# Electronic infrared sensor basin mixer tap

**Who and why**
- Washrooms in offices, surgeries and restaurants want a basin tap that nobody touches: cleaner hands, and no tap left running.

**Volume and cost**
- 20,000 a year. Factory cost aim: €95 complete.

**Use**
- Water runs while hands are in the stream and stops within 3 s of their leaving.
- The installer sets the temperature, anywhere from all cold to all hot. Users cannot reach the setting.
- 4 to 6 l/min at 3 bar.
- No more than 20 ml may stand between the shut-off point and the outlet.

**Fit**
- Single tap hole, 35 mm nominal (33 to 37 mm as fired), in decks 5 to 35 mm thick.
- Above the deck: foot within a 56 mm circle, height up to 175 mm.
- Outlet centre at least 110 mm forward of the hole's centre, with 110 mm clear beneath.
- G 3/8 angle valves, up to 400 mm below the deck.
- 230 V socket below the basin.
- Complete set up to 3 kg.

**Loads and safety**
- Supply up to 10 bar; 16 bar proof test; hot water 60 °C.
- Hot and cold must not flow into each other's supply (EN 1717).
- 200 N pressing down on the spout, 120 mm forward of the hole's centre; 2 N·m on the temperature setting.
- At most 12 V inside the tap. Water stops if the mains fails.

**Service**
- One fitter opens the tap from above, without taking it off the basin.
- The outlet comes out for descaling without marks on the finish.

**Our shop and suppliers**
- A tap maker with turning, milling, brazing, tube bending, polishing, plating and a brass foundry. Regular suppliers do zinc and investment casting, forging, deep drawing, stamping, extrusion, plastics moulding, rubber, electronics, springs, powder coating and standard valve parts.

**Design reasoning**

## What the basin and the water ask

All sizes run from the column's axis and the hood's lower edge, which hangs 0.6 mm above the basin.

- **Lean.** 200 N acts 120 mm from the axis: 24 N·m at the column. The 47 mm foot tips about its edge, so the clamp must hold at least 200 × (120 − 23.5) / 23.5 = 820 N.
- **Pressure.** The flow regulator sits in the outlet, so the spout can see the full 10 bar too.
- **Standing water.** 20 ml is little. A column filled with water above the valve body would hold π/4 × 43² × 50 mm = 73 ml.
- **Electricity.** Water and a sensor share a column less than 56 mm across, so the waterway must be closed off from a dry room.

## Where to shut, mix and carry the water

| Choice | Option | At the brief's limits | Result |
|---|---|---|---|
| Shut-off | Valve below the basin | A 450 mm hose of 6 mm bore adds 12.7 ml to about 19 ml | Over 20 ml |
| | Valve in the column | About 19 ml | Chosen |
| Valve | Latching | Needs stored charge to shut when the mains fails | Rejected |
| | Normally closed, 9 V | A spring shuts it; 9 V × 0.2 A = 1.8 W while open | Chosen |
| Mixing | Thermostat | Follows supply changes, but is another costly bought unit | Lost on cost; open again, as the hot feed needs a thermostatic valve anyway |
| | Preset spindle | One turned piece, a stop screw and two O-rings | Chosen |
| Way up to the spout | Body up to 98 mm | 34 mm more bar, 1,576 mm² × 34 mm × 8.4 g/cm³ = 0.45 kg before drilling; the estimated 2.6 kg becomes about 3 kg | Uses up the 3 kg |
| | Body to 64 mm and a riser | Leaves room for the coil | Chosen |

So a brass valve body stands on the basin and carries the mixing, the valve and the sensor. A chromed hood with the spout slides over it.

## Crossing waterways in a 44.8 mm body

Hot and cold rise through 5 mm ways to a cross bore. The spindle has two half-round lands on opposite sides, so a turn opens one inlet as it closes the other. Each inlet takes up ±32° of the bore, and the spindle turns ±45°, so either inlet can be covered. A dog-point screw stops the turn and keeps the spindle in.

Mixed water passes a 4 mm drilling to the chamber round the solenoid cartridge. That is 12.6 mm²: 5 l/min runs at 6.6 m/s, a velocity head of 0.22 bar. From the valve, a 5 mm gallery crosses to the riser's port. It is drilled from the rear and plugged.

The thinnest wall under pressure is 1.05 mm, between the riser's port and the recess for the sensor's screw lug. At 16 bar its hoop stress is 1.6 × 9.5 / (2 × 1.05) = 7 MPa.

## A hood that lifts off with its water

The hood's 45 mm bore fits the body over some 60 mm of height, so the lean becomes a couple of about 400 N. The ring section there, 50 mm outside and 45 mm inside, bends at 24,000 / 4,220 = 5.7 MPa. The shank's thread core, 30.2 mm outside and 27 mm inside, bends at up to 24,000 / 963 = 25 MPa.

One M4 screw holds the hood. Pressure lifts it only by the riser's 9.5 mm port: 71 N at 10 bar. The riser is screwed into the hood and plugs into the body, so it lifts off too, and its non-return valve keeps the spout's water in.

The waterway is an oval of 17 × 8 mm, 118 mm long, under the spout's top: 12.6 ml. Its 3 mm floor, taken as a flat strip held at both edges, bends at 1.6 × 17² / (2 × 3²) = 26 MPa at 16 bar. The outlet lies 127 mm forward and 129 mm up, tilted 28°. Run on as a straight line, the jet passes about 154 mm in front of the window at the window's height, where the sensor looks.

## Keeping the sensor dry and unblinded

Emitter and receiver stand 15 mm apart in separate black wells, so no light passes straight across inside the case. Clear panes close the wells and resin fills the rest. The case sits in a pocket in the body's front, behind a 7 × 26 mm window.

## Clamping on fired clay

The M32 shank passes the smallest hole. With the shank hard against the edge of a 37 mm hole, the 47 mm base seal still covers the far edge by 2.5 mm. The ring nut is run up by hand; its two M6 screws then press the washers against the basin.

The hoses and their union nuts pass the ring nut: 19.6 + 10.5 = 30.1 mm, against about 30.4 mm inside its thread. A 21 mm filter housing beside a hose does not, so the filters are joined on site.

## Materials and processes at 20,000 a year

| Pieces | Material | Process and what it asks |
|---|---|---|
| Hood | Brass CC754S | Gravity die cast on a sand core, machined, polished, chromed; parting in the symmetry plane; the spout's thick front must be fed with metal as it sets |
| Valve body | Brass CW617N | Turned from bar, milled, drilled and tapped; straight drillings. Bar needs no die, which serves the cost aim |
| Shank | Brass CW617N | Threaded and parted from tube |
| Spindle, riser | Brass CW617N | Turned, then milled; flats open to the cutter |
| Aerator sleeve, filter housings | Brass CW617N | Turned, milled; chromed and nickel plated; thread reliefs |
| Ring nut | Brass CW617N | Hot forged, bored, tapped; drafted flanks |
| Window, sensor case | PC | Moulded; no undercuts, draft on the case |
| Eye panes | PC film | Die cut |
| Sensor board | FR4 | Parts on one side, then potted in polyurethane |
| Base seal, flat washers | EPDM | Die cut from sheet |
| Steel washer | S355, zinc plated | Blanked and pierced |
| Service key | Stainless 301 | Blanked and pierced |

**Bought:** solenoid cartridge, three non-return valves, 5 l/min aerator insert, hoses, strainers, O-rings, screws, snap ring, sealed plugs and the 230 V to 9 V power unit.

## Building from the body outward

1. Plug the gallery, fit the hood's O-ring and screw in the shank with thread locker.
2. Fit the spindle, its stop screw and the solenoid.
3. Glue the panes into the sensor case, fit the board and pot it. Screw the module in and plug it into the solenoid.
4. Glue the window into the hood, then screw in the riser with its rings and valve. Lower the hood and fit its screw.
5. Load the aerator sleeve and screw it in.
6. Add base seal, washers, ring nut and hoses, then test. Pack the filter units loose.

## Verdict on each target

- **Volume and cost:** the processes suit 20,000 a year. Not costed, which must be done against the €95 before release; bar-turned body, plain spindle and standard cartridges serve the aim, the hot feed's thermostatic valve works against it.
- **Stop within 3 s, sensing:** to be tested.
- **Temperature range, out of users' reach:** the setting is out of reach under the hood. Its 90° turn covers either inlet, but the lands have play and leak a little; all cold and all hot are to be tested. Protection from scalding at the hot end is missed until the hot feed has its thermostatic valve.
- **Flow:** regulated to 5 l/min; to be tested.
- **Standing water:** met as drawn: 11.4 ml in the oval outside the aerator's socket, 4.4 ml in body, riser and throat and 3 ml in the aerator make 19 ml of the 20; the cast waterway's tolerance is still to be added.
- **Hole and deck:** met; under a 35 mm deck the nut still ends 5.4 mm above the shank's lower end.
- **Foot and height:** met, 50 mm of 56 and about 155 mm of 175 above the basin.
- **Outlet:** met, 127 mm forward; the sleeve's lowest edge is 124 mm above the basin; both need 110.
- **Angle valves:** met; hose and filter reach about 440 mm below the underside of a 35 mm deck, for 400 asked.
- **Mass:** estimated at 2.6 kg, which leaves 0.4 kg for the thermostatic valve; to be weighed with it.
- **10 bar, 16 bar proof, 60 °C:** wall stresses are low, but the solenoid is rated for 10 bar: its maker must confirm the 16 bar proof, or another cartridge must replace it. To be tested.
- **Backflow:** a non-return valve in each inlet; EN 1717 to be tested with the thermostatic valve in place.
- **200 N lean:** stress is low; the clamp screws' torque for 820 N is still to be set, and rocking on the seal to be tested.
- **2 N·m on the setting:** about 400 N on the stop's 3.5 mm dog, 42 MPa in shear and, 1.55 mm from its thread, about 150 MPa in bending. To be tested.
- **12 V limit, mains failure:** met; 9 V, and the spring shuts the valve. The power unit's Europlug fits the 230 V socket.
- **Service:** opening from above is met; one screw frees the hood. A key turns the aerator sleeve by its notches; whether it marks their chrome is to be tested.

**Trade-offs I accept, save the scald risk and what is left open**
- There is no thermostat. The preset is the only temperature limit, and the hot stop passes undiluted hot water. At 60 °C that scalds, as would a warm preset if the cold supply failed, and this I don't accept. Before release, the hot feed needs a thermostatic mixing valve that shuts when the cold fails, with a non-return valve in each of its inlets, as it joins hot and cold ahead of the tap's own; its price, pressure loss, weight and place below the basin, and the branch that brings it cold water, are still to be worked out, and the buyer is to be asked whether "all hot" may mean that valve's limit. The model still lacks this thermostatic valve and its non-return valves.
- Changing the preset means shutting the supplies and lifting the hood.
- The spout does not drain, so the sensor's board is to open the valve for 10 s whenever 24 h have passed without use; this timer isn't in the model yet. At 5 l/min that is 0.8 l, against about 16 ml standing in the spout. Only then would water run without hands, and the buyer is to be asked whether it may.
- The hood's screw pulls the riser's foot 0.1 mm off centre. Its ring is then squeezed by about 17% on one side and 30% on the other, the edge of what I accept for a static ring. Tolerances come on top: they are to be worked out, and the groove resized if they ask it.
- CW617N does not resist dezincification, nor does the hood's CC754S, which matters in aggressive water. This stays open until the buyer names the water; if aggressive, the wetted pieces need a resistant brass.
- An angle valve's spigot must be at least 7.1 mm long to seal; the buyer has yet to say if his are.
- Only clamping friction keeps the tap from turning.

design.py (build123d, millimetres) builds the pieces and their assembly, and ends with product, the parts list, where each made piece names the folder of its shop programs. Its other words: bodies: what moves as one, the first standing still; joins: how the copies of a body hold; joints: a tree, each at 0 in the pose drawn; holds_by: the pair that keeps a setting, or hand, or load; flexible: thin and springy; stops: copies that meet at the end of a range; cables: drawn only; order: each copy with the way it comes from, and how far; show: about six seconds of the product at work; stands: false if it is held, hung or bolted down; mounted: what a wall, door or bench holds; beside: lies by the product; in_place: wound, tied or threaded where it sits; yearly: how many are made in a year; spec: the ratings, loads, sizes and flows of such a product. Part 1 of 2:

FILE: design.py
"""Touch-free basin mixer: a chromed hood over a valve body with mixing spindle, solenoid valve and infrared sensor."""

import functools
from itertools import zip_longest
from math import asin, cos, degrees, radians, sin, tan

from build123d import *


# Hood
COLUMN_R, WALL, BACK_H, TOP_RISE, CROWN, RIM_R = 25, 3.5, 120, 12, 1, 0.6
NOSE, NOSE_R, NOSE_W, BELLY_RISE, SPINE_RISE, FULL = Vector(120, 0, 151.2), 19, 19, 19, 7, 2.1
# Sections of column and elbow: spine x, z; throat x, z; half width; fullness (2 is an ellipse)
ROWS = [(0, z, COLUMN_R, z, COLUMN_R, 2) for z in range(-10, 51, 10)] + [
    (0, 60, 25, 59.5, 25, 2), (0, 70.5, 25.2, 68, 25, 2), (0, 81.5, 26, 75.5, 25, 2), (0, 93, 27.5, 82, 25, 2.05),
    (0, 104.5, 29.7, 87.5, 25, 2.15), (0, 116, 32.6, 92.3, 25, 2.25), (2, 126.5, 36, 96.5, 25, 2.3), (8, 134.5, 40, 100.2, 25, 2.35),
    (18, 139, 44.5, 103.3, 24.8, 2.35), (30, 141, 50, 106.2, 24.3, 2.35), (42, 142, 57, 109.2, 23.8, 2.3)]
SPOUT_ROWS, SPOUT_STEP, SPOUT_TAPER = 6, 11, 0.7
REACH, OUTLET_H, JET = 127, 129, 28
WINDOW_W, WINDOW_H, WINDOW_Z, WINDOW_R = 7, 26, 30.5, 0.8  # the corners take an end mill's radius
REBATE_X, LEDGE, OPENING_R = 23.3, 1, 1.3  # the window's rebate
SKIRT = [(47.6, 3), (45, 66)]  # its step sits on the body's rim, and its bore bears on the body's whole height
BOSS_D, BOSS_Z, BOSS_LEAD, HEAD_PORT = 26.5, 98, 1, [(20.5, 10.5), (20, 18), (19, 22)]  # the riser seals and screws in here, M20x1
DUCT_W, DUCT_H, DUCT_L, DUCT_WALL = 17, 8, 118, 3  # the cored waterway under the top
DRY_END, CORE_R, END_R = 62, 1.6, 1.2  # the dry room round the waterway
SCREW_Z, SCREW_TURN, SCREW_SINK, SCREW_TOP, SCREW_CLEAR = 13.5, 210, 8.6, 24.9, 4.5  # DIN 965 M4 in its countersink

# Aerator, M24x1; heights run from the outlet up its axis
AERATOR_D, AERATOR_P, SLEEVE_L, SLEEVE_BORE, SLEEVE_PLAIN = 24, 1, 13, 20, 8
SLEEVE_OUTLINE = [(AERATOR_D - 0.6, 0), (AERATOR_D, 0.3), (AERATOR_D, SLEEVE_L - 0.5), (AERATOR_D - 1, SLEEVE_L)]
NOTCHES, NOTCH_W, NOTCH_R, NOTCH_DEEP = 4, 2, 11.1, 1.5
SLEEVE_RELIEF = (22.6, SLEEVE_PLAIN, 1.5)
FLANGE_D, FLANGE_Z, FLANGE_T = 21, 10.5, 3
SOCKET = [(24.2, 9), (AERATOR_D, 14.5), (AERATOR_D - AERATOR_P, 16)]
THROAT_D, THROAT_Z, SOCKET_WALL = 16, 18, 15
AERATOR_WASHER = (22, 15, 3)  # outside, inside, thickness

# Valve body; a bore is a list of (diameter, depth), a groove is (diameter, from, width)
BODY_D, BODY_Z, BODY_TOP, EDGE, LEAD = 44.8, 1, 64, 0.5, 0.4
FOOT_D, FOOT_TOP, BODY_GROOVE = 47, SKIRT[0][1], (41.8, 4.5, 2.7)  # the flat foot stands on the base seal, and its rim carries the hood
BODY_OUTLINE = [(FOOT_D, BODY_Z), (FOOT_D, FOOT_TOP), (BODY_D, FOOT_TOP), (BODY_D, BODY_TOP - EDGE), (BODY_D - 1, BODY_TOP)]
SHANK_D, SHANK_P, SHANK_BORE, SHANK_TOP, SHANK_END, SHANK_SLOT = 32, 1.5, 27, 10.5, -58, (5, 3)  # M32x1.5 for a 35 mm tap hole
SHANK_OUTLINE = [(SHANK_D - 2, SHANK_END), (SHANK_D, SHANK_END + 1), (SHANK_D, SHANK_TOP - 1), (SHANK_D - 2, SHANK_TOP)]
SHANK_RELIEF = (32.4, SHANK_TOP - 2, 2)
SPINDLE_X, SPINDLE_Z, PORT_Y, WAY_D, GALLERY_Z = -1, 37, 6.5, 5, 28.5
SOLENOID_X, RISER_X, FEED_X, FEED_D, FEED_L, DROP_D = -9.5, 7.5, -2.1, 4, 9, 4.5
HOSE_PORT = [(9.5, 6), (8, 14), (7.25, 15.5), (WAY_D, SPINDLE_Z - SHANK_TOP)]  # M8x0.75 hose spigot
SOLENOID_PORT = [(20.5, 6), (20, 13), (19, 17), (8.5, 22.5), (DROP_D, BODY_TOP - GALLERY_Z)]  # M20x1 cartridge
RISER_PORT = [(9.5, 12), (DROP_D, BODY_TOP - GALLERY_Z)]
SPINDLE_PORT, PILOT_LEAD = [(12, 8.4), (9.5, 34.4), (8, 46.5)], 0.65  # each ring passes the cross holes unsqueezed
GALLERY = [(6, 8), (WAY_D, BODY_D / 2 + RISER_X + 1)]
SCREW_HOLE = [(4, 7.5), (3.3, 10)]
LEAD_HOLE, SUPPLY_HOLE = 9, (10.3, 2, 24)  # passes the supply lead's plug from the pocket into the shank
COIL_HOLE_D, COIL_HOLE = 7, (12, 8.2, 38)  # passes the solenoid's plug upward, and keeps its lead out of the hood's way
TICKS, TICK_W, TICK_FROM, TICK_TO, TICK_Y = 5, 1, 7.5, 9, 20.6  # the scale that the spindle's slot points to

# Mixing spindle, and the dog that keeps it in and stops it: the fitter presets it with the supplies shut and the hood off
KNOB_D, SPINDLE_D, PILOT_D = (d - play for (d, _), play in zip(SPINDLE_PORT, (0.2, 0.05, 0.05)))
KNOB_Y, SPINDLE_END, SWING = BODY_D / 2 - SPINDLE_PORT[0][1] + 0.2, 20.5, 45
SPINDLE_OUTLINE = [(PILOT_D - 1, -19.5), (PILOT_D, -19), (PILOT_D, -11.5), (SPINDLE_D, -10.75), (SPINDLE_D, KNOB_Y), (KNOB_D, KNOB_Y), (KNOB_D, SPINDLE_END)]
PILOT_GROOVE, WAIST, SPINDLE_GROOVE = (5, -17.5, 2.7), (5, -2.5, 5), (6.2, 10.5, 2.7)
FLAT_FROM, FLAT_TO, DRIVE_SLOT = WAIST[2] / 2, 9.5, 1.5
STOP_Y, DOG_D, DOG_L, DOG_TIP, STOP_SCREW_L = 17, 3.5, 2.5, 4, 10
SECTOR_Y, SECTOR_CORE, SECTOR_R = STOP_Y - DOG_D / 2 - 0.1, 5.4, 1.1  # the sector's flanks meet the dog's side, its floor takes the thrust
STOP_SEAT = SPINDLE_Z + DOG_TIP + STOP_SCREW_L
STOP_PORT = [(7, BODY_TOP - STOP_SEAT), (5, BODY_TOP - SPINDLE_Z)]

# Solenoid cartridge; heights run from the body's top
NOSE_GROOVE, CARTRIDGE_GROOVE, SEAT_Z, PLUNGER, LIFT = (6, -20.5, 2), (17.3, -4.2, 2.7), -15, (9, 6), 2
COIL_TOP, COIL_SOCKET = 23, (4.5, 6)

# Riser; it comes off with the hood, so that its valve keeps the spout's water in; heights run from the boss's face
HEAD_D, HEAD_L, HEAD_THREAD, HEAD_P, RISER_TOP, COLLAR_D = HEAD_PORT[0][0] - 0.1, 9.2, HEAD_PORT[1][0], 1, 16.5, 24
STEM_D, STEM_Z, STEM_AF, STEM_HEX, SPIGOT_D, SPIGOT_Z = 11.4, BODY_TOP - BOSS_Z + 0.5, 10, 8, RISER_PORT[0][0] - 0.2, BODY_TOP - BOSS_Z - 11
RISER_FOOT = [(SPIGOT_D - 1.2, SPIGOT_Z), (SPIGOT_D, SPIGOT_Z + 1), (SPIGOT_D, STEM_Z), (STEM_D, STEM_Z), (STEM_D, -4), (STEM_D + 4, -2), (COLLAR_D, -2)]
RISER_HEAD = [(HEAD_THREAD - 1.2, RISER_TOP), (HEAD_THREAD, RISER_TOP - 0.6), (HEAD_THREAD, HEAD_L), (HEAD_D, HEAD_L), (HEAD_D, 0), (COLLAR_D, 0)]
FOOT_GROOVE, HEAD_GROOVES, HEAD_RELIEF = (7.2, SPIGOT_Z + 3, 2), [(18, 2.5, 2), (18, 6, 2)], (18.6, HEAD_L, 2)  # the foot seals off centre too
CHECK_D, CHECK_L, CHECK_SUNK = 10, 11, 2.6  # seat of a DW 10 non-return valve
SNAP_WIRE, SNAP_GROOVE = 0.8, (10.8, RISER_TOP - 2.5, 1)  # DIN 7993 B 10, which keeps that valve in against the flow

# Sensor module: emitter and receiver each stand in a well that a pane closes, and resin fills all the rest
POCKET_X, CASE_FRONT, CASE_W, CASE_H, CASE_R, CASE_WALL, CASE_PLAY, DRAFT = 11.5, 22.2, 24, 34, 2.5, 1.2, 0.2, 1
BOARD_Z, BOARD_T, BOARD_W, BOARD_H, BOARD_R = 2.5, 1, CASE_W - 2 * CASE_WALL - 0.4, CASE_H - 2 * CASE_WALL - 0.4, 3  # resin passes its corners
EYE_Y, EYE_D, WELL_W, WELL_H, WELL_WALL, WELL_FLOOR, PANE_T = 7.5, 4.6, 8.6, 6.6, 1.1, 9, 0.75
PANE_W, PANE_H, PANE_R = WELL_W - 0.4, WELL_H - 0.4, 1
LUG, LUG_W, LUG_T, LUG_SLOT, LUG_CLEAR, LUG_HOLE = (-8.2, 21.5), 7, 2, 8, 3.4, [(3, 7.5), (2.5, 9)]  # an M3 screw holds it in the pocket
SUPPLY_PADS, COIL_PADS, WIRE_PITCH, PARTS_H = (SUPPLY_HOLE[1], -13.6), (6.4, 13.2), 3.6, 1.8

# Fixing set, supplies and key; a flat ring is (outside, inside, thickness)
DECK_Z, DECK_T, SQUEEZE = 480, 18, 0.4
BASE_SEAL, RUBBER_WASHER, STEEL_WASHER = (FOOT_D, SHANK_D - 0.5, 2), (56, 32.5, 2), (56, 32.5, 4)  # the seal grips the shank and covers a 37 mm hole
DECK_TOP = BODY_Z - BASE_SEAL[2] + SQUEEZE
NUT_R, NUT_T, LOBE_R, LOBE_Y, NUT_DRAFT, NUT_GAP, CLAMP_D, CLAMP_L = 22.5, 9, 7, 22, 5, 2, 6, 16
HOSE_L, HOSE_DROP, HOSE_BEND, SPLAY, HOSE_TAIL, HOSE_GROOVE = 450, 110, 200, 8, 40, (7, 1.7, 2)
FILTER_D, FILTER_L, FILTER_AF, FILTER_HEX, UNION_D, UNION_P = 21, 58, 19, 18, 15, 1
FILTER_OUTLINE = [(UNION_D - 1.2, 0), (UNION_D, -0.6), (UNION_D, -9), (FILTER_D - 1, -9), (FILTER_D, -9.5), (FILTER_D, -FILTER_L)]
FILTER_RELIEF = (13.5, -9, 2)
INLET_D, INLET_P, INLET_L, INLET_WASHER = 16.66, 1.337, 6.5, (17.2, 9, 3)  # G 3/8; the thread runs out in a groove that keeps the washer
FILTER_INLET = [(INLET_D, INLET_L), (INLET_WASHER[0], INLET_L + INLET_WASHER[2]), (12.2, 13.5), (11, 44), (7, FILTER_L)]  # thread, groove, collar, basket, way
KEY_T, KEY_HOLE, KEY_CORNERS = 1, 5, [(15, 0, 30), (10.8, 14, 3), (10.8, 20, 0.5), (8, 20, 0.5), (8, 18.2, 0.5)]
UNIT_W, UNIT_H, UNIT_T, EAR_SPAN, EAR_T = 44, 65, 28, 54, 3

OUTLET = Pos(REACH, 0, OUTLET_H) * Rot(0, -JET, 0)
DUCT = Pos(RISER_X, 0, BACK_H + (COLUMN_R + RISER_X) * tan(radians(TOP_RISE)) - WALL) * Rot(0, -TOP_RISE, 0)
BOSS = Pos(RISER_X, 0, BOSS_Z)
SENSOR = Plane((POCKET_X, 0, WINDOW_Z), x_dir=(0, 1, 0), z_dir=(1, 0, 0)).location
SPINDLE = Pos(SPINDLE_X, 0, SPINDLE_Z) * Rot(-90, 0, 0)
SCREW = Rot(0, 0, SCREW_TURN) * Pos(0, 0, SCREW_Z) * Rot(0, 90, 0)
PLUG = Pos(-BODY_D / 2, 0, GALLERY_Z) * Rot(0, -90, 0)
HOSE_CURVE = HOSE_BEND * radians(SPLAY)
HOSE_END = Pos(0, HOSE_BEND, -HOSE_DROP) * Rot(SPLAY, 0, 0) * Pos(0, -HOSE_BEND, HOSE_DROP + HOSE_CURVE + HOSE_PORT[1][1] - HOSE_L)
UP, DOWN, FLIP = (Align.CENTER, Align.CENTER, Align.MIN), (Align.CENTER, Align.CENTER, Align.MAX), Rot(180, 0, 0)


def turned(outline):
    """The solid inside a line of (diameter, z) points."""
    with BuildPart() as part:
        with BuildSketch(Plane.XZ):
            with BuildLine():
                points = [(0, outline[0][1]), *((d / 2, z) for d, z in outline), (0, outline[-1][1])]
                Polyline(*dict.fromkeys(points), close=True)
            make_face()
        revolve(axis=Axis.Z)
    return part.part


def stepped(steps, *leads, point=False):
    """A stepped bore down from z = 0, with 30 degree lead-ins at its first steps and a drill's point."""
    outline, top = [], 0
    for (d, depth), lead in zip_longest(steps, leads, fillvalue=0):
        outline += [(d + 2 * lead, -top), (d, -top - lead / tan(radians(30))), (d, -depth)]
        top = depth
    return turned(outline + [(0, -top - 0.3 * d)] * point)


def ring(outside, inside, thick, z=0):
    with BuildPart() as part:
        with BuildSketch(Plane.XY.offset(z)):
            Circle(outside / 2)
            Circle(inside / 2, mode=Mode.SUBTRACT)
        extrude(amount=thick)
    return part.part


def groove(d, z, width):
    return ring(d + 10, d, width, z)


def section(spine, throat, width, full, back):
    """A full oval from the spine to the throat, closed behind the spine by half an ellipse."""
    way, edges = (throat - spine).normalized(), []
    for depth, power in (((throat - spine).length, full), (-back, 2)):
        points = []
        for angle in range(0, 181, 15):
            c, s = cos(radians(angle)), sin(radians(angle))
            points.append(spine + (Vector(0, width * c, 0) + way * depth * s) / (abs(c) ** power + abs(s) ** power) ** (1 / power))
        lead = way * depth * radians(15)
        edges.append(Edge.make_spline(points, [lead, -lead], parameters=list(range(13)), scale=False))
    return Wire(edges)


@functools.cache
def hood_form(wall=0):
    """Column, elbow, spout and round nose as one loft under a crowned top; with a wall, the room inside it."""
    wires, r, down = [], NOSE_R - wall, Vector(0, 0, -1).rotate(Axis.Y, -BELLY_RISE)
    for sx, sz, tx, tz, width, full in ROWS:
        spine, throat = Vector(sx, 0, sz), Vector(tx, 0, tz)
        way = (throat - spine).normalized()
        wires.append(section(spine, throat - way * wall, width - wall, full, (COLUMN_R - wall) / max(way.X, 0.72)))
    for k in range(SPOUT_ROWS, 0, -1):
        spine = NOSE - Vector(k * SPOUT_STEP, 0, 0).rotate(Axis.Y, -SPINE_RISE)
        depth = r + k * SPOUT_STEP * sin(radians(BELLY_RISE - SPINE_RISE))
        wires.append(section(spine, spine + down * depth, NOSE_W - wall + k * SPOUT_TAPER, FULL + 0.03 * k, r + 2 * k))
    for angle in range(0, 81, 16):
        c, s = cos(radians(angle)), sin(radians(angle))
        way = down.rotate(Axis.Y, -degrees(asin(0.6 * s)))
        spine = NOSE + way.rotate(Axis.Y, -90) * r * s
        wires.append(section(spine, spine + way * r * c, (NOSE_W - wall) * c, FULL - (FULL - 2) * s, r * c))
    with BuildPart() as form:
        add(Solid.make_loft(wires))
        with BuildSketch(Plane((-COLUMN_R, 0, BACK_H - wall), x_dir=(0, 1, 0), z_dir=Vector(1, 0, 0).rotate(Axis.Y, -TOP_RISE))):
            with BuildLine():
                crown = ThreePointArc((-30, -CROWN), (0, 0), (30, -CROWN))
                Polyline(crown @ 0, (-30, 90), (30, 90), crown @ 1)
            make_face()
        extrude(amount=200, both=True, mode=Mode.SUBTRACT)
        fillet(form.faces().filter_by(GeomType.CYLINDER)[0].edges(), CORE_R if wall else RIM_R)
    return form.part


def duct_form(wall=0):
    """The waterway under the top, from riser to aerator; with a wall, its outside."""
    with BuildPart() as form:
        with BuildSketch(Plane.YZ), Locations((0, -DUCT_H / 2)):
            Ellipse(DUCT_W / 2 + wall, DUCT_H / 2 + wall)
            if wall:
                Rectangle(DUCT_W + 2 * wall, DUCT_H, align=(Align.CENTER, Align.MIN))
        extrude(amount=DUCT_L)
    return DUCT * form.part


def waterway():
    with BuildPart() as water:
        add(duct_form())
        fillet([e for face in water.faces().filter_by(GeomType.PLANE) for e in face.edges()], CORE_R)
        with Locations(OUTLET):
            Cylinder(SOCKET_WALL, THROAT_Z, align=UP, mode=Mode.SUBTRACT)
            Cylinder(THROAT_D / 2, THROAT_Z, align=UP)
    return water.part


@functools.cache
def hood_room():
    """The dry room in column and elbow, round the riser's boss and the waterway's wall."""
    end = Plane(DUCT * Pos(DRY_END, 0, 0) * Rot(0, -90, 0))
    with BuildPart() as room:
        add(hood_form(WALL))
        split(bisect_by=end)
        add(duct_form(DUCT_WALL), mode=Mode.SUBTRACT)
        with Locations(BOSS):
            Cylinder(BOSS_D / 2, 2 * BOSS_D, align=UP, mode=Mode.SUBTRACT)
        top = room.faces().filter_by(GeomType.CYLINDER).sort_by(Axis.Z)[-1]
        fillet([e for e in top.edges() if e in room.edges(Select.NEW) or e.geom_type == GeomType.LINE], CORE_R)
        fillet(room.faces().filter_by(end)[0].edges(), END_R)
    return room.part


def make_hood():
    with BuildPart() as hood:
        add(hood_form())
        split(bisect_by=Plane.XY)
        add(hood_room(), mode=Mode.SUBTRACT)
        add(waterway(), mode=Mode.SUBTRACT)
        add(FLIP * stepped(SKIRT, 0, LEAD), mode=Mode.SUBTRACT)
        add(BOSS * FLIP * stepped(HEAD_PORT, BOSS_LEAD), mode=Mode.SUBTRACT)
        add(OUTLET * FLIP * stepped(SOCKET), mode=Mode.SUBTRACT)
        inside, sunk = COLUMN_R - WALL, COLUMN_R - (SCREW_SINK - SCREW_CLEAR) / 2
        add(SCREW * turned([(SCREW_CLEAR, inside), (SCREW_CLEAR, sunk), (SCREW_CLEAR + 6, sunk + 3)]), mode=Mode.SUBTRACT)
        for inset, corner, floor in ((0, WINDOW_R, REBATE_X), (LEDGE, OPENING_R, inside)):
            with BuildSketch(Plane.YZ.offset(floor)), Locations((0, WINDOW_Z)):
                RectangleRounded(WINDOW_W - 2 * inset, WINDOW_H - 2 * inset, corner)
            extrude(amount=2 * WALL, mode=Mode.SUBTRACT)
    return hood.part


def make_window():
    with BuildPart() as pane:
        with BuildSketch():
            RectangleRounded(WINDOW_W - 0.2, WINDOW_H - 0.2, WINDOW_R)
        extrude(amount=WALL)
        with Locations((0, 0, -REBATE_X)):
            Cylinder(COLUMN_R - 0.2, 2 * WINDOW_H, rotation=(90, 0, 0), mode=Mode.INTERSECT)
    return pane.part


def make_sleeve():
    with BuildPart() as sleeve:
        add(turned(SLEEVE_OUTLINE))
        add(groove(*SLEEVE_RELIEF), mode=Mode.SUBTRACT)
        add(Pos(0, 0, SLEEVE_L) * stepped([(FLANGE_D, SLEEVE_L - FLANGE_Z), (SLEEVE_BORE, SLEEVE_L)]), mode=Mode.SUBTRACT)
        with BuildSketch(), PolarLocations(NOTCH_R - NOTCH_W, NOTCHES):
            SlotOverall(2 * NOTCH_W, NOTCH_W)
        extrude(amount=NOTCH_DEEP, mode=Mode.SUBTRACT)
    return sleeve.part

def make_valve_body():
    with BuildPart() as body:
        add(turned(BODY_OUTLINE))
        add(groove(*BODY_GROOVE), mode=Mode.SUBTRACT)
        add(turned([(SHANK_D, BODY_Z), (SHANK_D, SHANK_RELIEF[1]), SHANK_RELIEF[:2], (SHANK_RELIEF[0], SHANK_TOP)]), mode=Mode.SUBTRACT)
        for place, bore in (
            *((Pos(SPINDLE_X, y, SHANK_TOP) * FLIP, stepped(HOSE_PORT, LEAD)) for y in (-PORT_Y, PORT_Y)),
            (SPINDLE * Pos(0, 0, BODY_D / 2), stepped(SPINDLE_PORT, 0, LEAD, PILOT_LEAD)),
            (Pos(SOLENOID_X, 0, BODY_TOP), stepped(SOLENOID_PORT, LEAD, 0, 0, LEAD, point=True)),
            (Pos(FEED_X, 0, BODY_TOP - SOLENOID_PORT[2][1]), stepped([(FEED_D, FEED_L)], point=True)),
            (Pos(RISER_X, 0, BODY_TOP), stepped(RISER_PORT, LEAD, point=True)),
            (PLUG, stepped(GALLERY, point=True)),
            (Pos(SPINDLE_X, STOP_Y, BODY_TOP), stepped(STOP_PORT)),
            (SCREW * Pos(0, 0, BODY_D / 2), stepped(SCREW_HOLE, point=True)),
            (Pos(*SUPPLY_HOLE[:2], SHANK_TOP) * FLIP, stepped([(LEAD_HOLE, SUPPLY_HOLE[2] - SHANK_TOP)])),
            (Pos(*COIL_HOLE[:2], BODY_TOP), stepped([(COIL_HOLE_D, BODY_TOP - COIL_HOLE[2])])),
            (SENSOR * Pos(*LUG), stepped(LUG_HOLE, point=True)),
        ):
            add(place * bore, mode=Mode.SUBTRACT)
        with BuildSketch(Plane(SENSOR)):
            RectangleRounded(CASE_W + 2 * CASE_PLAY, CASE_H + 2 * CASE_PLAY, CASE_R)
            SlotCenterPoint((LUG[0], CASE_H / 2), LUG, LUG_SLOT)
        extrude(amount=BODY_D / 2, mode=Mode.SUBTRACT)
        with BuildSketch(Plane(SPINDLE).offset(TICK_Y)), PolarLocations((TICK_FROM + TICK_TO) / 2, TICKS, 90 - SWING, 2 * SWING, endpoint=True):
            SlotCenterToCenter(TICK_TO - TICK_FROM, TICK_W)
        extrude(amount=WALL, mode=Mode.SUBTRACT)
    return body.part


def make_shank():
    with BuildPart() as shank:
        add(turned(SHANK_OUTLINE))
        Hole(SHANK_BORE / 2)
        with Locations((0, 0, SHANK_END)):
            Box(SHANK_SLOT[0], 2 * SHANK_D, SHANK_SLOT[1], align=UP, mode=Mode.SUBTRACT)
    return shank.part


def make_spindle():
    with BuildPart() as spindle:
        add(turned(SPINDLE_OUTLINE))
        for cut in (PILOT_GROOVE, WAIST, SPINDLE_GROOVE):
            add(groove(*cut), mode=Mode.SUBTRACT)
        flat = Vector(SPINDLE_D / 2, 0, (FLAT_FROM + FLAT_TO) / 2)
        with Locations(flat, -flat):
            Box(SPINDLE_D, 2 * SPINDLE_D, FLAT_TO - FLAT_FROM, mode=Mode.SUBTRACT)
        with BuildSketch(Plane.XY.offset(SECTOR_Y)) as sector:
            apex = Vector(0, DOG_D / 2 / sin(radians(SWING)))
            Polygon(apex, *(apex + Vector(0, -2 * KNOB_D).rotate(Axis.Z, turn) for turn in (-SWING, SWING)), align=None)
            Circle(SECTOR_CORE / 2, mode=Mode.SUBTRACT)
            fillet(sector.vertices().group_by(Axis.Y)[-1], SECTOR_R)
        extrude(amount=SPINDLE_END - SECTOR_Y, mode=Mode.SUBTRACT)
        with Locations((0, 0, SPINDLE_END)):
            Box(DRIVE_SLOT, 2 * SPINDLE_D, DRIVE_SLOT, align=DOWN, mode=Mode.SUBTRACT)
    return spindle.part


def make_riser():
    with BuildPart() as riser:
        add(turned(RISER_FOOT + RISER_HEAD[::-1]))
        for cut in (FOOT_GROOVE, *HEAD_GROOVES, HEAD_RELIEF):
            add(groove(*cut), mode=Mode.SUBTRACT)
        with BuildSketch(Plane.XY.offset(STEM_Z)):  # for a box spanner
            Circle(STEM_D)
            RegularPolygon(STEM_AF / 2, 6, major_radius=False, mode=Mode.SUBTRACT)
        extrude(amount=STEM_HEX, mode=Mode.SUBTRACT)
        add(Pos(0, 0, RISER_TOP) * stepped([(CHECK_D, CHECK_SUNK + CHECK_L), (WAY_D, RISER_TOP - SPIGOT_Z)], LEAD), mode=Mode.SUBTRACT)
        add(ring(SNAP_GROOVE[0], WAY_D, SNAP_GROOVE[2], SNAP_GROOVE[1]), mode=Mode.SUBTRACT)
    return riser.part


def case_form(inset):
    """The sensor case's drafted form, so far inside its outer faces, with a front that follows the hood's bore."""
    with BuildPart() as form:
        with BuildSketch():
            RectangleRounded(CASE_W - 2 * inset, CASE_H - 2 * inset, CASE_R - inset)
        extrude(amount=CASE_FRONT - POCKET_X + 1, taper=DRAFT)
        with Locations((0, 0, -POCKET_X)):
            Cylinder(CASE_FRONT - inset, 2 * CASE_H, rotation=(90, 0, 0), mode=Mode.INTERSECT)
    return form.part


def case_outside():
    with BuildPart() as form:
        add(case_form(0))
        with BuildSketch():
            SlotCenterPoint((LUG[0], CASE_H / 2), LUG, LUG_W)
        extrude(amount=LUG_T, taper=DRAFT)
    return form.part


def case_room():
    """The room for board and resin, round the walls of the two wells, whose rims carry the board."""
    with BuildPart() as room:
        add(case_form(CASE_WALL))
        with BuildSketch(Plane.XY.offset(BOARD_Z + BOARD_T)), GridLocations(0, 2 * EYE_Y, 1, 2):
            RectangleRounded(WELL_W + 2 * WELL_WALL, WELL_H + 2 * WELL_WALL, PANE_R + WELL_WALL)
        extrude(amount=WELL_FLOOR, taper=-DRAFT, mode=Mode.SUBTRACT)
        fillet([e for e in room.edges() if e.bounding_box().min.Z > BOARD_Z + 2 * BOARD_T], CASE_WALL / 2)
    return room.part


def make_sensor_case():
    with BuildPart() as case:
        add(case_outside())
        add(case_room(), mode=Mode.SUBTRACT)
        with BuildSketch(Plane.XY.offset(BOARD_Z + BOARD_T)), GridLocations(0, 2 * EYE_Y, 1, 2):
            RectangleRounded(WELL_W, WELL_H, PANE_R)
        extrude(amount=WELL_FLOOR - BOARD_Z - BOARD_T, taper=DRAFT, mode=Mode.SUBTRACT)
        with GridLocations(0, 2 * EYE_Y, 1, 2):
            Hole(EYE_D / 2)
        with Locations(LUG):
            Hole(LUG_CLEAR / 2)
    return case.part


def make_eye_pane():
    with BuildPart() as pane:
        with BuildSketch():
            RectangleRounded(PANE_W, PANE_H, PANE_R)
        extrude(amount=PANE_T)
    return pane.part


def make_sensor_board():
    with BuildPart() as board:
        with BuildSketch():
            RectangleRounded(BOARD_W, BOARD_H, BOARD_R)
        extrude(amount=BOARD_T)
    return board.part


def make_potting():
    with BuildPart() as resin:
        add(case_room())
        with Locations((0, 0, BOARD_Z)):
            add(make_sensor_board(), mode=Mode.SUBTRACT)
        with Locations((0, 0, BOARD_Z + BOARD_T)):
            Box(BOARD_W - 1.6, BOARD_H - 2.4, PARTS_H, align=UP, mode=Mode.SUBTRACT)
        with Locations(*((*pads, BOARD_Z) for pads in (SUPPLY_PADS, COIL_PADS))):
            Box(WIRE_PITCH + 2, 2, PARTS_H, align=DOWN, mode=Mode.SUBTRACT)
    return resin.part


def nut_blank():
    """The forged lozenge, drafted from its top face."""
    lean = asin((NUT_R - LOBE_R) / LOBE_Y)
    with BuildPart() as blank:
        with BuildSketch():
            with BuildLine():
                hub = CenterArc((0, 0), NUT_R, 0, degrees(lean))
                lobe = CenterArc((0, LOBE_Y), LOBE_R, degrees(lean), 90 - degrees(lean))
                Line(hub @ 1, lobe @ 0)
                mirror(about=Plane.YZ)
                mirror(about=Plane.XZ)
            make_face()
        extrude(amount=NUT_T, dir=(0, 0, -1), taper=NUT_DRAFT)
        fillet(blank.faces().sort_by(Axis.Z)[0].edges(), 1.5)
    return blank.part


def make_ring_nut():
    with BuildPart() as nut:
        add(nut_blank())
        Hole(SHANK_D / 2)
        with Locations((0, LOBE_Y), (0, -LOBE_Y)):
            Hole(CLAMP_D / 2)
    return nut.part


def make_filter_housing():
    with BuildPart() as housing:
        add(turned(FILTER_OUTLINE))
        add(groove(*FILTER_RELIEF), mode=Mode.SUBTRACT)
        with BuildSketch():
            Circle(FILTER_D)
            RegularPolygon(FILTER_AF / 2, 6, major_radius=False, mode=Mode.SUBTRACT)
        extrude(amount=-FILTER_HEX, mode=Mode.SUBTRACT)
        add(stepped([(CHECK_D, CHECK_L)], LEAD), mode=Mode.SUBTRACT)
        add(Pos(0, 0, -FILTER_L) * FLIP * stepped(FILTER_INLET), mode=Mode.SUBTRACT)
    return housing.part


def key_outline():
    """Corners (x, y, radius) of the key: two prongs at each end fit the sleeve's notches."""
    half = KEY_CORNERS + [(-x, y, r) for x, y, r in KEY_CORNERS[:0:-1]]
    return half + [(-x, -y, r) for x, y, r in half]


def make_key():
    with BuildPart() as key:
        with BuildSketch() as plate:
            Polygon(*(c[:2] for c in key_outline()), align=None)
            for x, y, r in key_outline():
                fillet(plate.vertices().sort_by_distance((x, y, 0))[0], r)
            Circle(KEY_HOLE / 2, mode=Mode.SUBTRACT)
        extrude(amount=KEY_T)
    return key.part


def make_base_seal():
    return ring(*BASE_SEAL)


def make_rubber_washer():
    return ring(*RUBBER_WASHER)


def make_steel_washer():
    return ring(*STEEL_WASHER)


def make_aerator_washer():
    return ring(*AERATOR_WASHER)


def make_inlet_washer():
    return ring(*INLET_WASHER)


# Bought parts, to their outer sizes

def make_o_ring(bore, cord):
    return Torus((bore + cord) / 2, cord / 2)


def in_groove(cut):
    return Pos(0, 0, cut[1] + cut[2] / 2)


def make_screw(outline, socket, deep):
    with BuildPart() as screw:
        add(turned(outline))
        with BuildSketch(Plane.XY.offset(outline[0][1])):
            RegularPolygon(socket / 2, 6, major_radius=False)
        extrude(amount=-deep, mode=Mode.SUBTRACT)
    return screw.part


def make_stop_screw():
    with BuildPart() as screw:
        add(turned([(6.5, 2.7), (6.5, 0), (5, 0), (5, DOG_L - STOP_SCREW_L), (DOG_D, DOG_L - STOP_SCREW_L), (DOG_D, -STOP_SCREW_L)]))
        with Locations((0, 0, 2.7)):
            Box(0.8, 7, 1.3, align=DOWN, mode=Mode.SUBTRACT)
    return screw.part


def make_hood_screw():
    return make_screw([(7.5, 0), (7.5, -0.45), (4, -2.2), (4, -8)], 3, 1.5)


def make_snap_ring():
    with BuildPart() as clip:
        Torus((SNAP_GROOVE[0] - SNAP_WIRE) / 2, SNAP_WIRE / 2)
        Box(CHECK_D, 4, 2, align=(Align.MIN, Align.CENTER, Align.CENTER), mode=Mode.SUBTRACT)
    return clip.part


def make_solenoid():
    with BuildPart() as valve:
        add(turned([(8.4, -21.5), (8.4, -16.5), (11, -16), (11, -11), (20, -11), (20, -5), (20.4, -5), (20.4, 0), (22, 0), (22, 2), (20, 2), (20, COIL_TOP)]))
        add(Pos(0, 0, COIL_TOP) * stepped([COIL_SOCKET]), mode=Mode.SUBTRACT)
        for cut in (NOSE_GROOVE, CARTRIDGE_GROOVE):
            add(groove(*cut), mode=Mode.SUBTRACT)
        with Locations((0, 0, SEAT_Z)):
            Cylinder(PLUNGER[0] / 2, PLUNGER[1] + LIFT, align=UP, mode=Mode.SUBTRACT)
            Cylinder(2.1, 7, align=DOWN, mode=Mode.SUBTRACT)
            for turn in (0, 90):
                Box(12, 4.5, 3.5, rotation=(0, 0, turn), align=UP, mode=Mode.SUBTRACT)
        with Locations((0, 0, 8)), PolarLocations(10.5, 2):
            Box(4, 20, 15, align=UP, mode=Mode.SUBTRACT)
    return valve.part


def make_plunger():
    return turned([(PLUNGER[0] - 0.1, SEAT_Z), (PLUNGER[0] - 0.1, SEAT_Z + PLUNGER[1])])


def make_coil_plug():
    nose, deep = COIL_SOCKET[0] + 0.09, COIL_SOCKET[1]  # the size over its own sealing lips
    return turned([(nose, 0.5 - deep), (nose, 0), (5.8, 0), (5.8, 6), (4, 9)])


def make_check_valve():
    return ring(CHECK_D + 0.09, 6, CHECK_L, -CHECK_L)


def make_aerator_insert():
    with BuildPart() as insert:
        add(turned([(SLEEVE_BORE - 0.2, NOTCH_DEEP), (SLEEVE_BORE - 0.2, FLANGE_Z), (FLANGE_D - 0.2, FLANGE_Z), (FLANGE_D - 0.2, FLANGE_Z + FLANGE_T)]))
        add(Pos(0, 0, FLANGE_Z + FLANGE_T) * stepped([(14, 2), (18, 10)]), mode=Mode.SUBTRACT)
        with BuildSketch():
            Circle(1.25)
            for radius, count in ((3.6, 6), (7.2, 12)):
                with PolarLocations(radius, count):
                    Circle(1.25)
        extrude(amount=5, mode=Mode.SUBTRACT)
    return insert.part


def make_hose():
    with BuildPart() as hose:
        with BuildLine(Plane.YZ) as path:
            drop = Line((0, -20), (0, -HOSE_DROP))
            bend = JernArc(drop @ 1, (0, -1), HOSE_BEND, SPLAY)
            PolarLine(bend @ 1, HOSE_L - HOSE_PORT[1][1] - HOSE_DROP - HOSE_CURVE - HOSE_TAIL, SPLAY - 90)
        with BuildSketch(Plane.XY.offset(-20)):
            Circle(5.25)
            Circle(3, mode=Mode.SUBTRACT)
        sweep(path=path.wire())
        add(turned([(8, 13), (8, 4.8), (9.4, 4.8), (9.4, 0), (11, 0), (11, -5), (12, -5), (12, -20)]))
        add(groove(*HOSE_GROOVE), mode=Mode.SUBTRACT)
        add(Pos(0, 0, 13) * stepped([(WAY_D, 33)]), mode=Mode.SUBTRACT)
        with BuildSketch(Plane(HOSE_END)):
            RegularPolygon(17 / 2, 6, major_radius=False)
        extrude(amount=13)
        add(HOSE_END * turned([(11, 13), (11, 22), (12, 22), (12, HOSE_TAIL)]))
        add(HOSE_END * FLIP * stepped([(UNION_D, 8), (6, HOSE_TAIL)]), mode=Mode.SUBTRACT)
    return hose.part


def make_strainer():
    with BuildPart() as basket:
        add(turned([(12, 0), (12, 4), (9.4, 4), (9.4, 29)]))
        add(FLIP * stepped([(7.4, 28)]), mode=Mode.SUBTRACT)
        with Locations((0, 0, 16)):
            Box(12, 4, 20, mode=Mode.SUBTRACT)
            Box(4, 12, 20, mode=Mode.SUBTRACT)
        Box(8.4, 1.2, 4.4)  # the tab that it is pulled out by
    return basket.part


def make_power_unit():
    with BuildPart() as unit:
        with BuildSketch():
            RectangleRounded(UNIT_W, UNIT_H, 4)
        extrude(amount=UNIT_T)
        with BuildSketch():
            Polygon((UNIT_W / 2, 28), (-UNIT_W / 2, 28), (-30, 4), (-30, -4), (-UNIT_W / 2, -28), (UNIT_W / 2, -28), (30, -4), (30, 4), align=None)
        extrude(amount=EAR_T)
        with Locations((0, 0, EAR_T)), GridLocations(EAR_SPAN, 0, 2, 1):
            CounterSinkHole(1.8, 3, counter_sink_angle=90)
        with Locations((0, 0, UNIT_T)), GridLocations(UNIT_W - 8, UNIT_H - 8, 2, 2):
            Hole(2.5, 1.5)
    return unit.part


def make_mains_plug():
    with BuildPart() as plug:
        for z, across in ((0, (14, 10)), (24, (35, 14)), (42, (35, 14))):
            with BuildSketch(Plane.XY.offset(z)):
                SlotOverall(*across)
        loft(ruled=True)
        with Locations((0, 0, 42)), GridLocations(18, 0, 2, 1):
            Cylinder(2, 19, align=UP)
    return plug.part


TAP = Pos(0, 0, DECK_Z)
RISER, SOLENOID = TAP * BOSS, TAP * Pos(SOLENOID_X, 0, BODY_TOP)
AERATOR, MODULE, MIXER = TAP * OUTLET, TAP * SENSOR, TAP * SPINDLE
HOSES = [TAP * Pos(SPINDLE_X, side * PORT_Y, SHANK_TOP) * Rot(0, 0, 90 - 90 * side) for side in (-1, 1)]  # hot, cold
FILTERS = [hose * HOSE_END * Pos(0, 0, 6.4) for hose in HOSES]
STRAINER_Z = FILTER_INLET[1][1] - FILTER_L
WASHER = TAP * Pos(0, 0, DECK_TOP - DECK_T - RUBBER_WASHER[2] - STEEL_WASHER[2])
COUPLER, COIL_PLUG = TAP * Pos(*SUPPLY_HOLE[:2], SHANK_END - 300), SOLENOID * Pos(0, 0, COIL_TOP)
UNIT, MAINS_PLUG = Pos(80, 0, 0), Pos(80, 70, 7) * Rot(-90, 0, 0)

if __name__ == "__main__":
    hose, check, housing, strainer, small_ring = make_hose(), make_check_valve(), make_filter_housing(), make_strainer(), make_o_ring(7, 1.5)
    clamp_screw = make_screw([(10, 6), (10, 0), (CLAMP_D, 0), (CLAMP_D, -CLAMP_L)], 5, 3.5)
    assembly = Compound(children=[
        TAP * make_valve_body(),  # Valve body-1
        TAP * make_hood(),  # Hood-1
        MODULE * Pos(0, 0, REBATE_X - POCKET_X) * make_window(),  # Window-1
        AERATOR * make_sleeve(),  # Aerator sleeve-1
        AERATOR * make_aerator_insert(),  # Aerator insert-1
        AERATOR * Pos(0, 0, FLANGE_Z + FLANGE_T - 0.25) * make_aerator_washer(),  # Aerator washer-1
        TAP * SCREW * Pos(0, 0, SCREW_TOP) * make_hood_screw(),  # Hood screw-1
        TAP * in_groove(BODY_GROOVE) * make_o_ring(41, 2),  # Hood ring-1
        TAP * make_shank(),  # Shank-1
        TAP * PLUG * Pos(0, 0, -0.5) * make_screw([(6, 0), (6, -6)], 3, 2.3),  # Gallery plug-1
        MIXER * make_spindle(),  # Spindle-1
        MIXER * in_groove(PILOT_GROOVE) * make_o_ring(5, 2),  # Pilot ring-1

        MIXER * in_groove(SPINDLE_GROOVE) * make_o_ring(6, 2),  # Spindle ring-1
        TAP * Pos(SPINDLE_X, STOP_Y, STOP_SEAT) * make_stop_screw(),  # Stop screw-1
        SOLENOID * make_solenoid(),  # Solenoid-1
        SOLENOID * make_plunger(),  # Plunger-1
        SOLENOID * in_groove(CARTRIDGE_GROOVE) * make_o_ring(17, 2),  # Solenoid ring-1
        SOLENOID * in_groove(NOSE_GROOVE) * make_o_ring(6, 1.5),  # Nose ring-1
        RISER * make_riser(),  # Riser-1
        RISER * in_groove(FOOT_GROOVE) * small_ring,  # Spigot ring-1
        *[RISER * in_groove(cut) * make_o_ring(18, 1.5) for cut in HEAD_GROOVES],  # Head ring
        RISER * Pos(0, 0, RISER_TOP - CHECK_SUNK) * check,  # Check valve-1
        RISER * in_groove(SNAP_GROOVE) * make_snap_ring(),  # Snap ring-1
        MODULE * make_sensor_case(),  # Sensor case-1
        *[MODULE * Pos(0, y, WELL_FLOOR - PANE_T) * make_eye_pane() for y in (-EYE_Y, EYE_Y)],  # Eye pane
        MODULE * Pos(0, 0, BOARD_Z) * make_sensor_board(),  # Sensor board-1
        MODULE * make_potting(),  # Potting-1
        MODULE * Pos(*LUG, LUG_T) * make_screw([(5.5, 3), (5.5, 0), (3, 0), (3, -8)], 2.5, 1.3),  # Sensor screw-1
        COIL_PLUG * make_coil_plug(),  # Coil coupler-1
        TAP * Pos(0, 0, DECK_TOP) * make_base_seal(),  # Base seal-1
        WASHER * Pos(0, 0, STEEL_WASHER[2]) * make_rubber_washer(),  # Rubber washer-1
        WASHER * make_steel_washer(),  # Steel washer-1
        WASHER * Pos(0, 0, -NUT_GAP) * make_ring_nut(),  # Ring nut-1
        *[WASHER * Pos(0, y, -CLAMP_L) * FLIP * clamp_screw for y in (-LOBE_Y, LOBE_Y)],  # Clamp screw
        *[place * hose for place in HOSES],  # Hose
        *[place * in_groove(HOSE_GROOVE) * small_ring for place in HOSES],  # Spigot ring
        *[place * housing for place in FILTERS],  # Filter housing
        *[place * check for place in FILTERS],  # Check valve
        *[place * ring(13.8, 8, 2, -0.2) for place in FILTERS],  # Union washer
        *[place * Pos(0, 0, STRAINER_Z) * strainer for place in FILTERS],  # Strainer
        *[place * Pos(0, 0, STRAINER_Z - INLET_WASHER[2]) * make_inlet_washer() for place in FILTERS],  # Inlet washer
        UNIT * make_power_unit(),  # Power unit-1
        COUPLER * turned([(4, 0), (5.8, -4), (5.8, -32), (4, -36)]),  # Lead coupler-1
        MAINS_PLUG * make_mains_plug(),  # Mains plug-1
        TAP * Pos(-42, 43, DECK_TOP) * make_key(),  # Service key-1
    ])


def at(place, x=0, y=0, z=0):
    return list((place * Pos(x, y, z)).position)


def way(place, x=0, y=0, z=1):
    return list((place * Pos(x, y, z)).position - place.position)


def thread(male, d, pitch, start, end, place=Location()):
    return {"male": male, "d": d, "pitch": pitch, "from": at(place, z=start), "to": at(place, z=end)}


def made(folder, material, finish, *threads):
    return {"folder": folder, "material": material, "finish": finish, **({"threads": list(threads)} if threads else {})}


def bought(name, material, finish, *threads):
    return {"bought": name, "material": material, "finish": finish, **({"threads": list(threads)} if threads else {})}


def cable(d, colour, *points):
    return {"d": d, "finish": f"{colour} plastic", "through": [["tap", *point] for point in points]}


def cores(pads, hole, side):
    """A core's way from its pad, out through the back of the resin that grips it, into the body's lead hole."""
    return [(at(MODULE, pads[0] + side * WIRE_PITCH / 2, pads[1], BOARD_Z), BEHIND), (at(MODULE, hole[1] + side * CORE_D / 2, pads[1]), BEHIND)]


def put(names, side, travel):
    return {"put": names.split(", "), "from": side, "travel": travel}


BRASS, EPDM, STAINLESS = "brass CW617N", "rubber EPDM", "stainless steel 304"
# The valve is open only while its coil is fed: its spring shuts it when mains fails or a plug is pulled
CARTRIDGE = "normally closed solenoid cartridge valve M20x1, 9 V 45 ohm, 100 % duty, 10 bar, with sealed socket"
CORE_D, CORES = 1, ((1, "red"), (-1, "black"))
ABOVE, BELOW, FRONT, BEHIND, SIDE = [0, 0, 1], [0, 0, -1], [1, 0, 0], [-1, 0, 0], [0, 1, 0]

product = {
    "name": "Infrared sensor basin mixer",
    "yearly": 20000,
    "pieces": {
        "Valve body": made("valve_body", BRASS, "brass", thread(False, SHANK_D, SHANK_P, BODY_Z, SHANK_RELIEF[1])),
        "Hood": made("hood", "brass CC754S", "chrome", thread(False, AERATOR_D, AERATOR_P, SOCKET[0][1], SOCKET[1][1], OUTLET),
                     thread(False, HEAD_THREAD, HEAD_P, HEAD_PORT[0][1], HEAD_PORT[1][1], BOSS)),
        "Window": made("window", "PC", "#4a4b4d plastic"),
        "Aerator sleeve": made("aerator_sleeve", BRASS, "chrome", thread(True, AERATOR_D, AERATOR_P, sum(SLEEVE_RELIEF[1:]), SLEEVE_L)),
        "Aerator washer": made("aerator_washer", EPDM, "black rubber"),
        "Shank": made("shank", BRASS, "brass", thread(True, SHANK_D, SHANK_P, SHANK_END, SHANK_TOP)),
        "Spindle": made("spindle", BRASS, "brass"),
        "Riser": made("riser", BRASS, "brass", thread(True, HEAD_THREAD, HEAD_P, sum(HEAD_RELIEF[1:]), RISER_TOP)),
        "Sensor case": made("sensor_case", "PC", "black plastic"),
        "Eye pane": made("eye_pane", "PC", "clear"),
        "Sensor board": made("sensor_board", "FR4", "green plastic"),
        "Base seal": made("base_seal", EPDM, "black rubber"),
        "Rubber washer": made("rubber_washer", EPDM, "black rubber"),
        "Steel washer": made("steel_washer", "structural steel S355", "zinc steel"),
        "Ring nut": made("ring_nut", BRASS, "brass", thread(False, SHANK_D, SHANK_P, -NUT_T, 0)),
        "Filter housing": made("filter_housing", BRASS, "nickel", thread(True, UNION_D, UNION_P, sum(FILTER_RELIEF[1:]), 0),
                               thread(False, INLET_D, INLET_P, -FILTER_L, INLET_L - FILTER_L)),
        "Service key": made("service_key", "stainless spring steel 301", "stainless steel"),
        "Inlet washer": made("inlet_washer", EPDM, "black rubber"),
        "Aerator insert": bought("aerator insert for M24x1 with 5 l/min flow regulator", "acetal (POM)", "dark grey plastic"),
        "Solenoid": {**bought(CARTRIDGE, "PPS-GF40", "black plastic", thread(True, 20, 1, -11, -5)), "grams": 28},
        "Plunger": bought(CARTRIDGE, EPDM, "black rubber"),
        "Check valve": bought("non-return valve cartridge DW 10", "acetal (POM)", "white plastic"),
        "Snap ring": {**bought("DIN 7993 B 10 round wire snap ring", "stainless spring steel 301", "stainless steel"), "flexible": True},
        "Potting": bought("polyurethane potting resin", "resin", "black plastic"),
        "Hose": {**bought("braided connection hose 450 mm, M8x0.75 spigot, M15x1 nut, 16 bar", STAINLESS, "stainless steel",
                          thread(True, 8, 0.75, 4.8, 13), thread(False, UNION_D, UNION_P, 0, 8, HOSE_END)), "grams": 85},
        "Strainer": bought("strainer basket for G 3/8, 0.25 mm mesh, with pull tab", "acetal (POM)", "white plastic"),
        "Union washer": bought("sealing washer 13.8 x 8 x 2", EPDM, "black rubber"),
        **{name: bought(f"ORING {size}", EPDM, "black rubber") for name, size in (
            ("Hood ring", "41x2"), ("Pilot ring", "5x2"), ("Spindle ring", "6x2"), ("Solenoid ring", "17x2"),
            ("Nose ring", "6x1.5"), ("Spigot ring", "7x1.5"), ("Head ring", "18x1.5"))},
        "Hood screw": bought("DIN 965 countersunk screw M4x8, T20, A2-70, with locking patch", STAINLESS, "stainless steel", thread(True, 4, 0.7, -2.2, -8)),
        "Stop screw": bought("slotted dog point screw M5x10 with small head, A2-70", STAINLESS, "stainless steel", thread(True, 5, 0.8, 0, DOG_L - STOP_SCREW_L)),
        "Gallery plug": bought("taper sealing plug M6x1, 6 long, with thread sealant", STAINLESS, "stainless steel", thread(True, 6, 1, 0, -6)),
        "Sensor screw": bought("ISO4762 M3x8", STAINLESS, "stainless steel"),
        "Clamp screw": bought("ISO4762 M6x16", STAINLESS, "stainless steel"),
        "Power unit": {**bought("wall power supply 230 V 50 Hz to 9 V DC 5 W, class II, fused, with cords", "PC-ABS V0", "black plastic"), "grams": 140},
        "Mains plug": bought("Europlug 2.5 A, moulded on the power unit's cord", "PVC", "black plastic"),
        "Lead coupler": bought("two-pole plug and socket, IP67", "PVC", "black plastic"),
        "Coil coupler": bought("two-pole plug, IP67, moulded on its lead", "PVC", "black plastic"),
    },
    "bodies": {"tap": ["Valve body-1"], "spindle": ["Spindle-1", "Pilot ring-1", "Spindle ring-1"], "plunger": ["Plunger-1"]},
    "joins": [
        ["Window-1", "Hood-1", "glue"], ["Potting-1", "Sensor case-1", "glue"], ["Potting-1", "Sensor board-1", "glue"],
        *([f"Eye pane-{n}", "Sensor case-1", "glue"] for n in (1, 2)), ["Coil coupler-1", "Solenoid-1", "press"],
        ["Shank-1", "Valve body-1", "glue"],  # thread locker
        # A non-return valve is pushed in on its own O-ring, and the snap ring or the union washer keeps it there
        ["Check valve-1", "Riser-1", "press"], *([f"Check valve-{n + 1}", f"Filter housing-{n}", "press"] for n in (1, 2)),
    ],
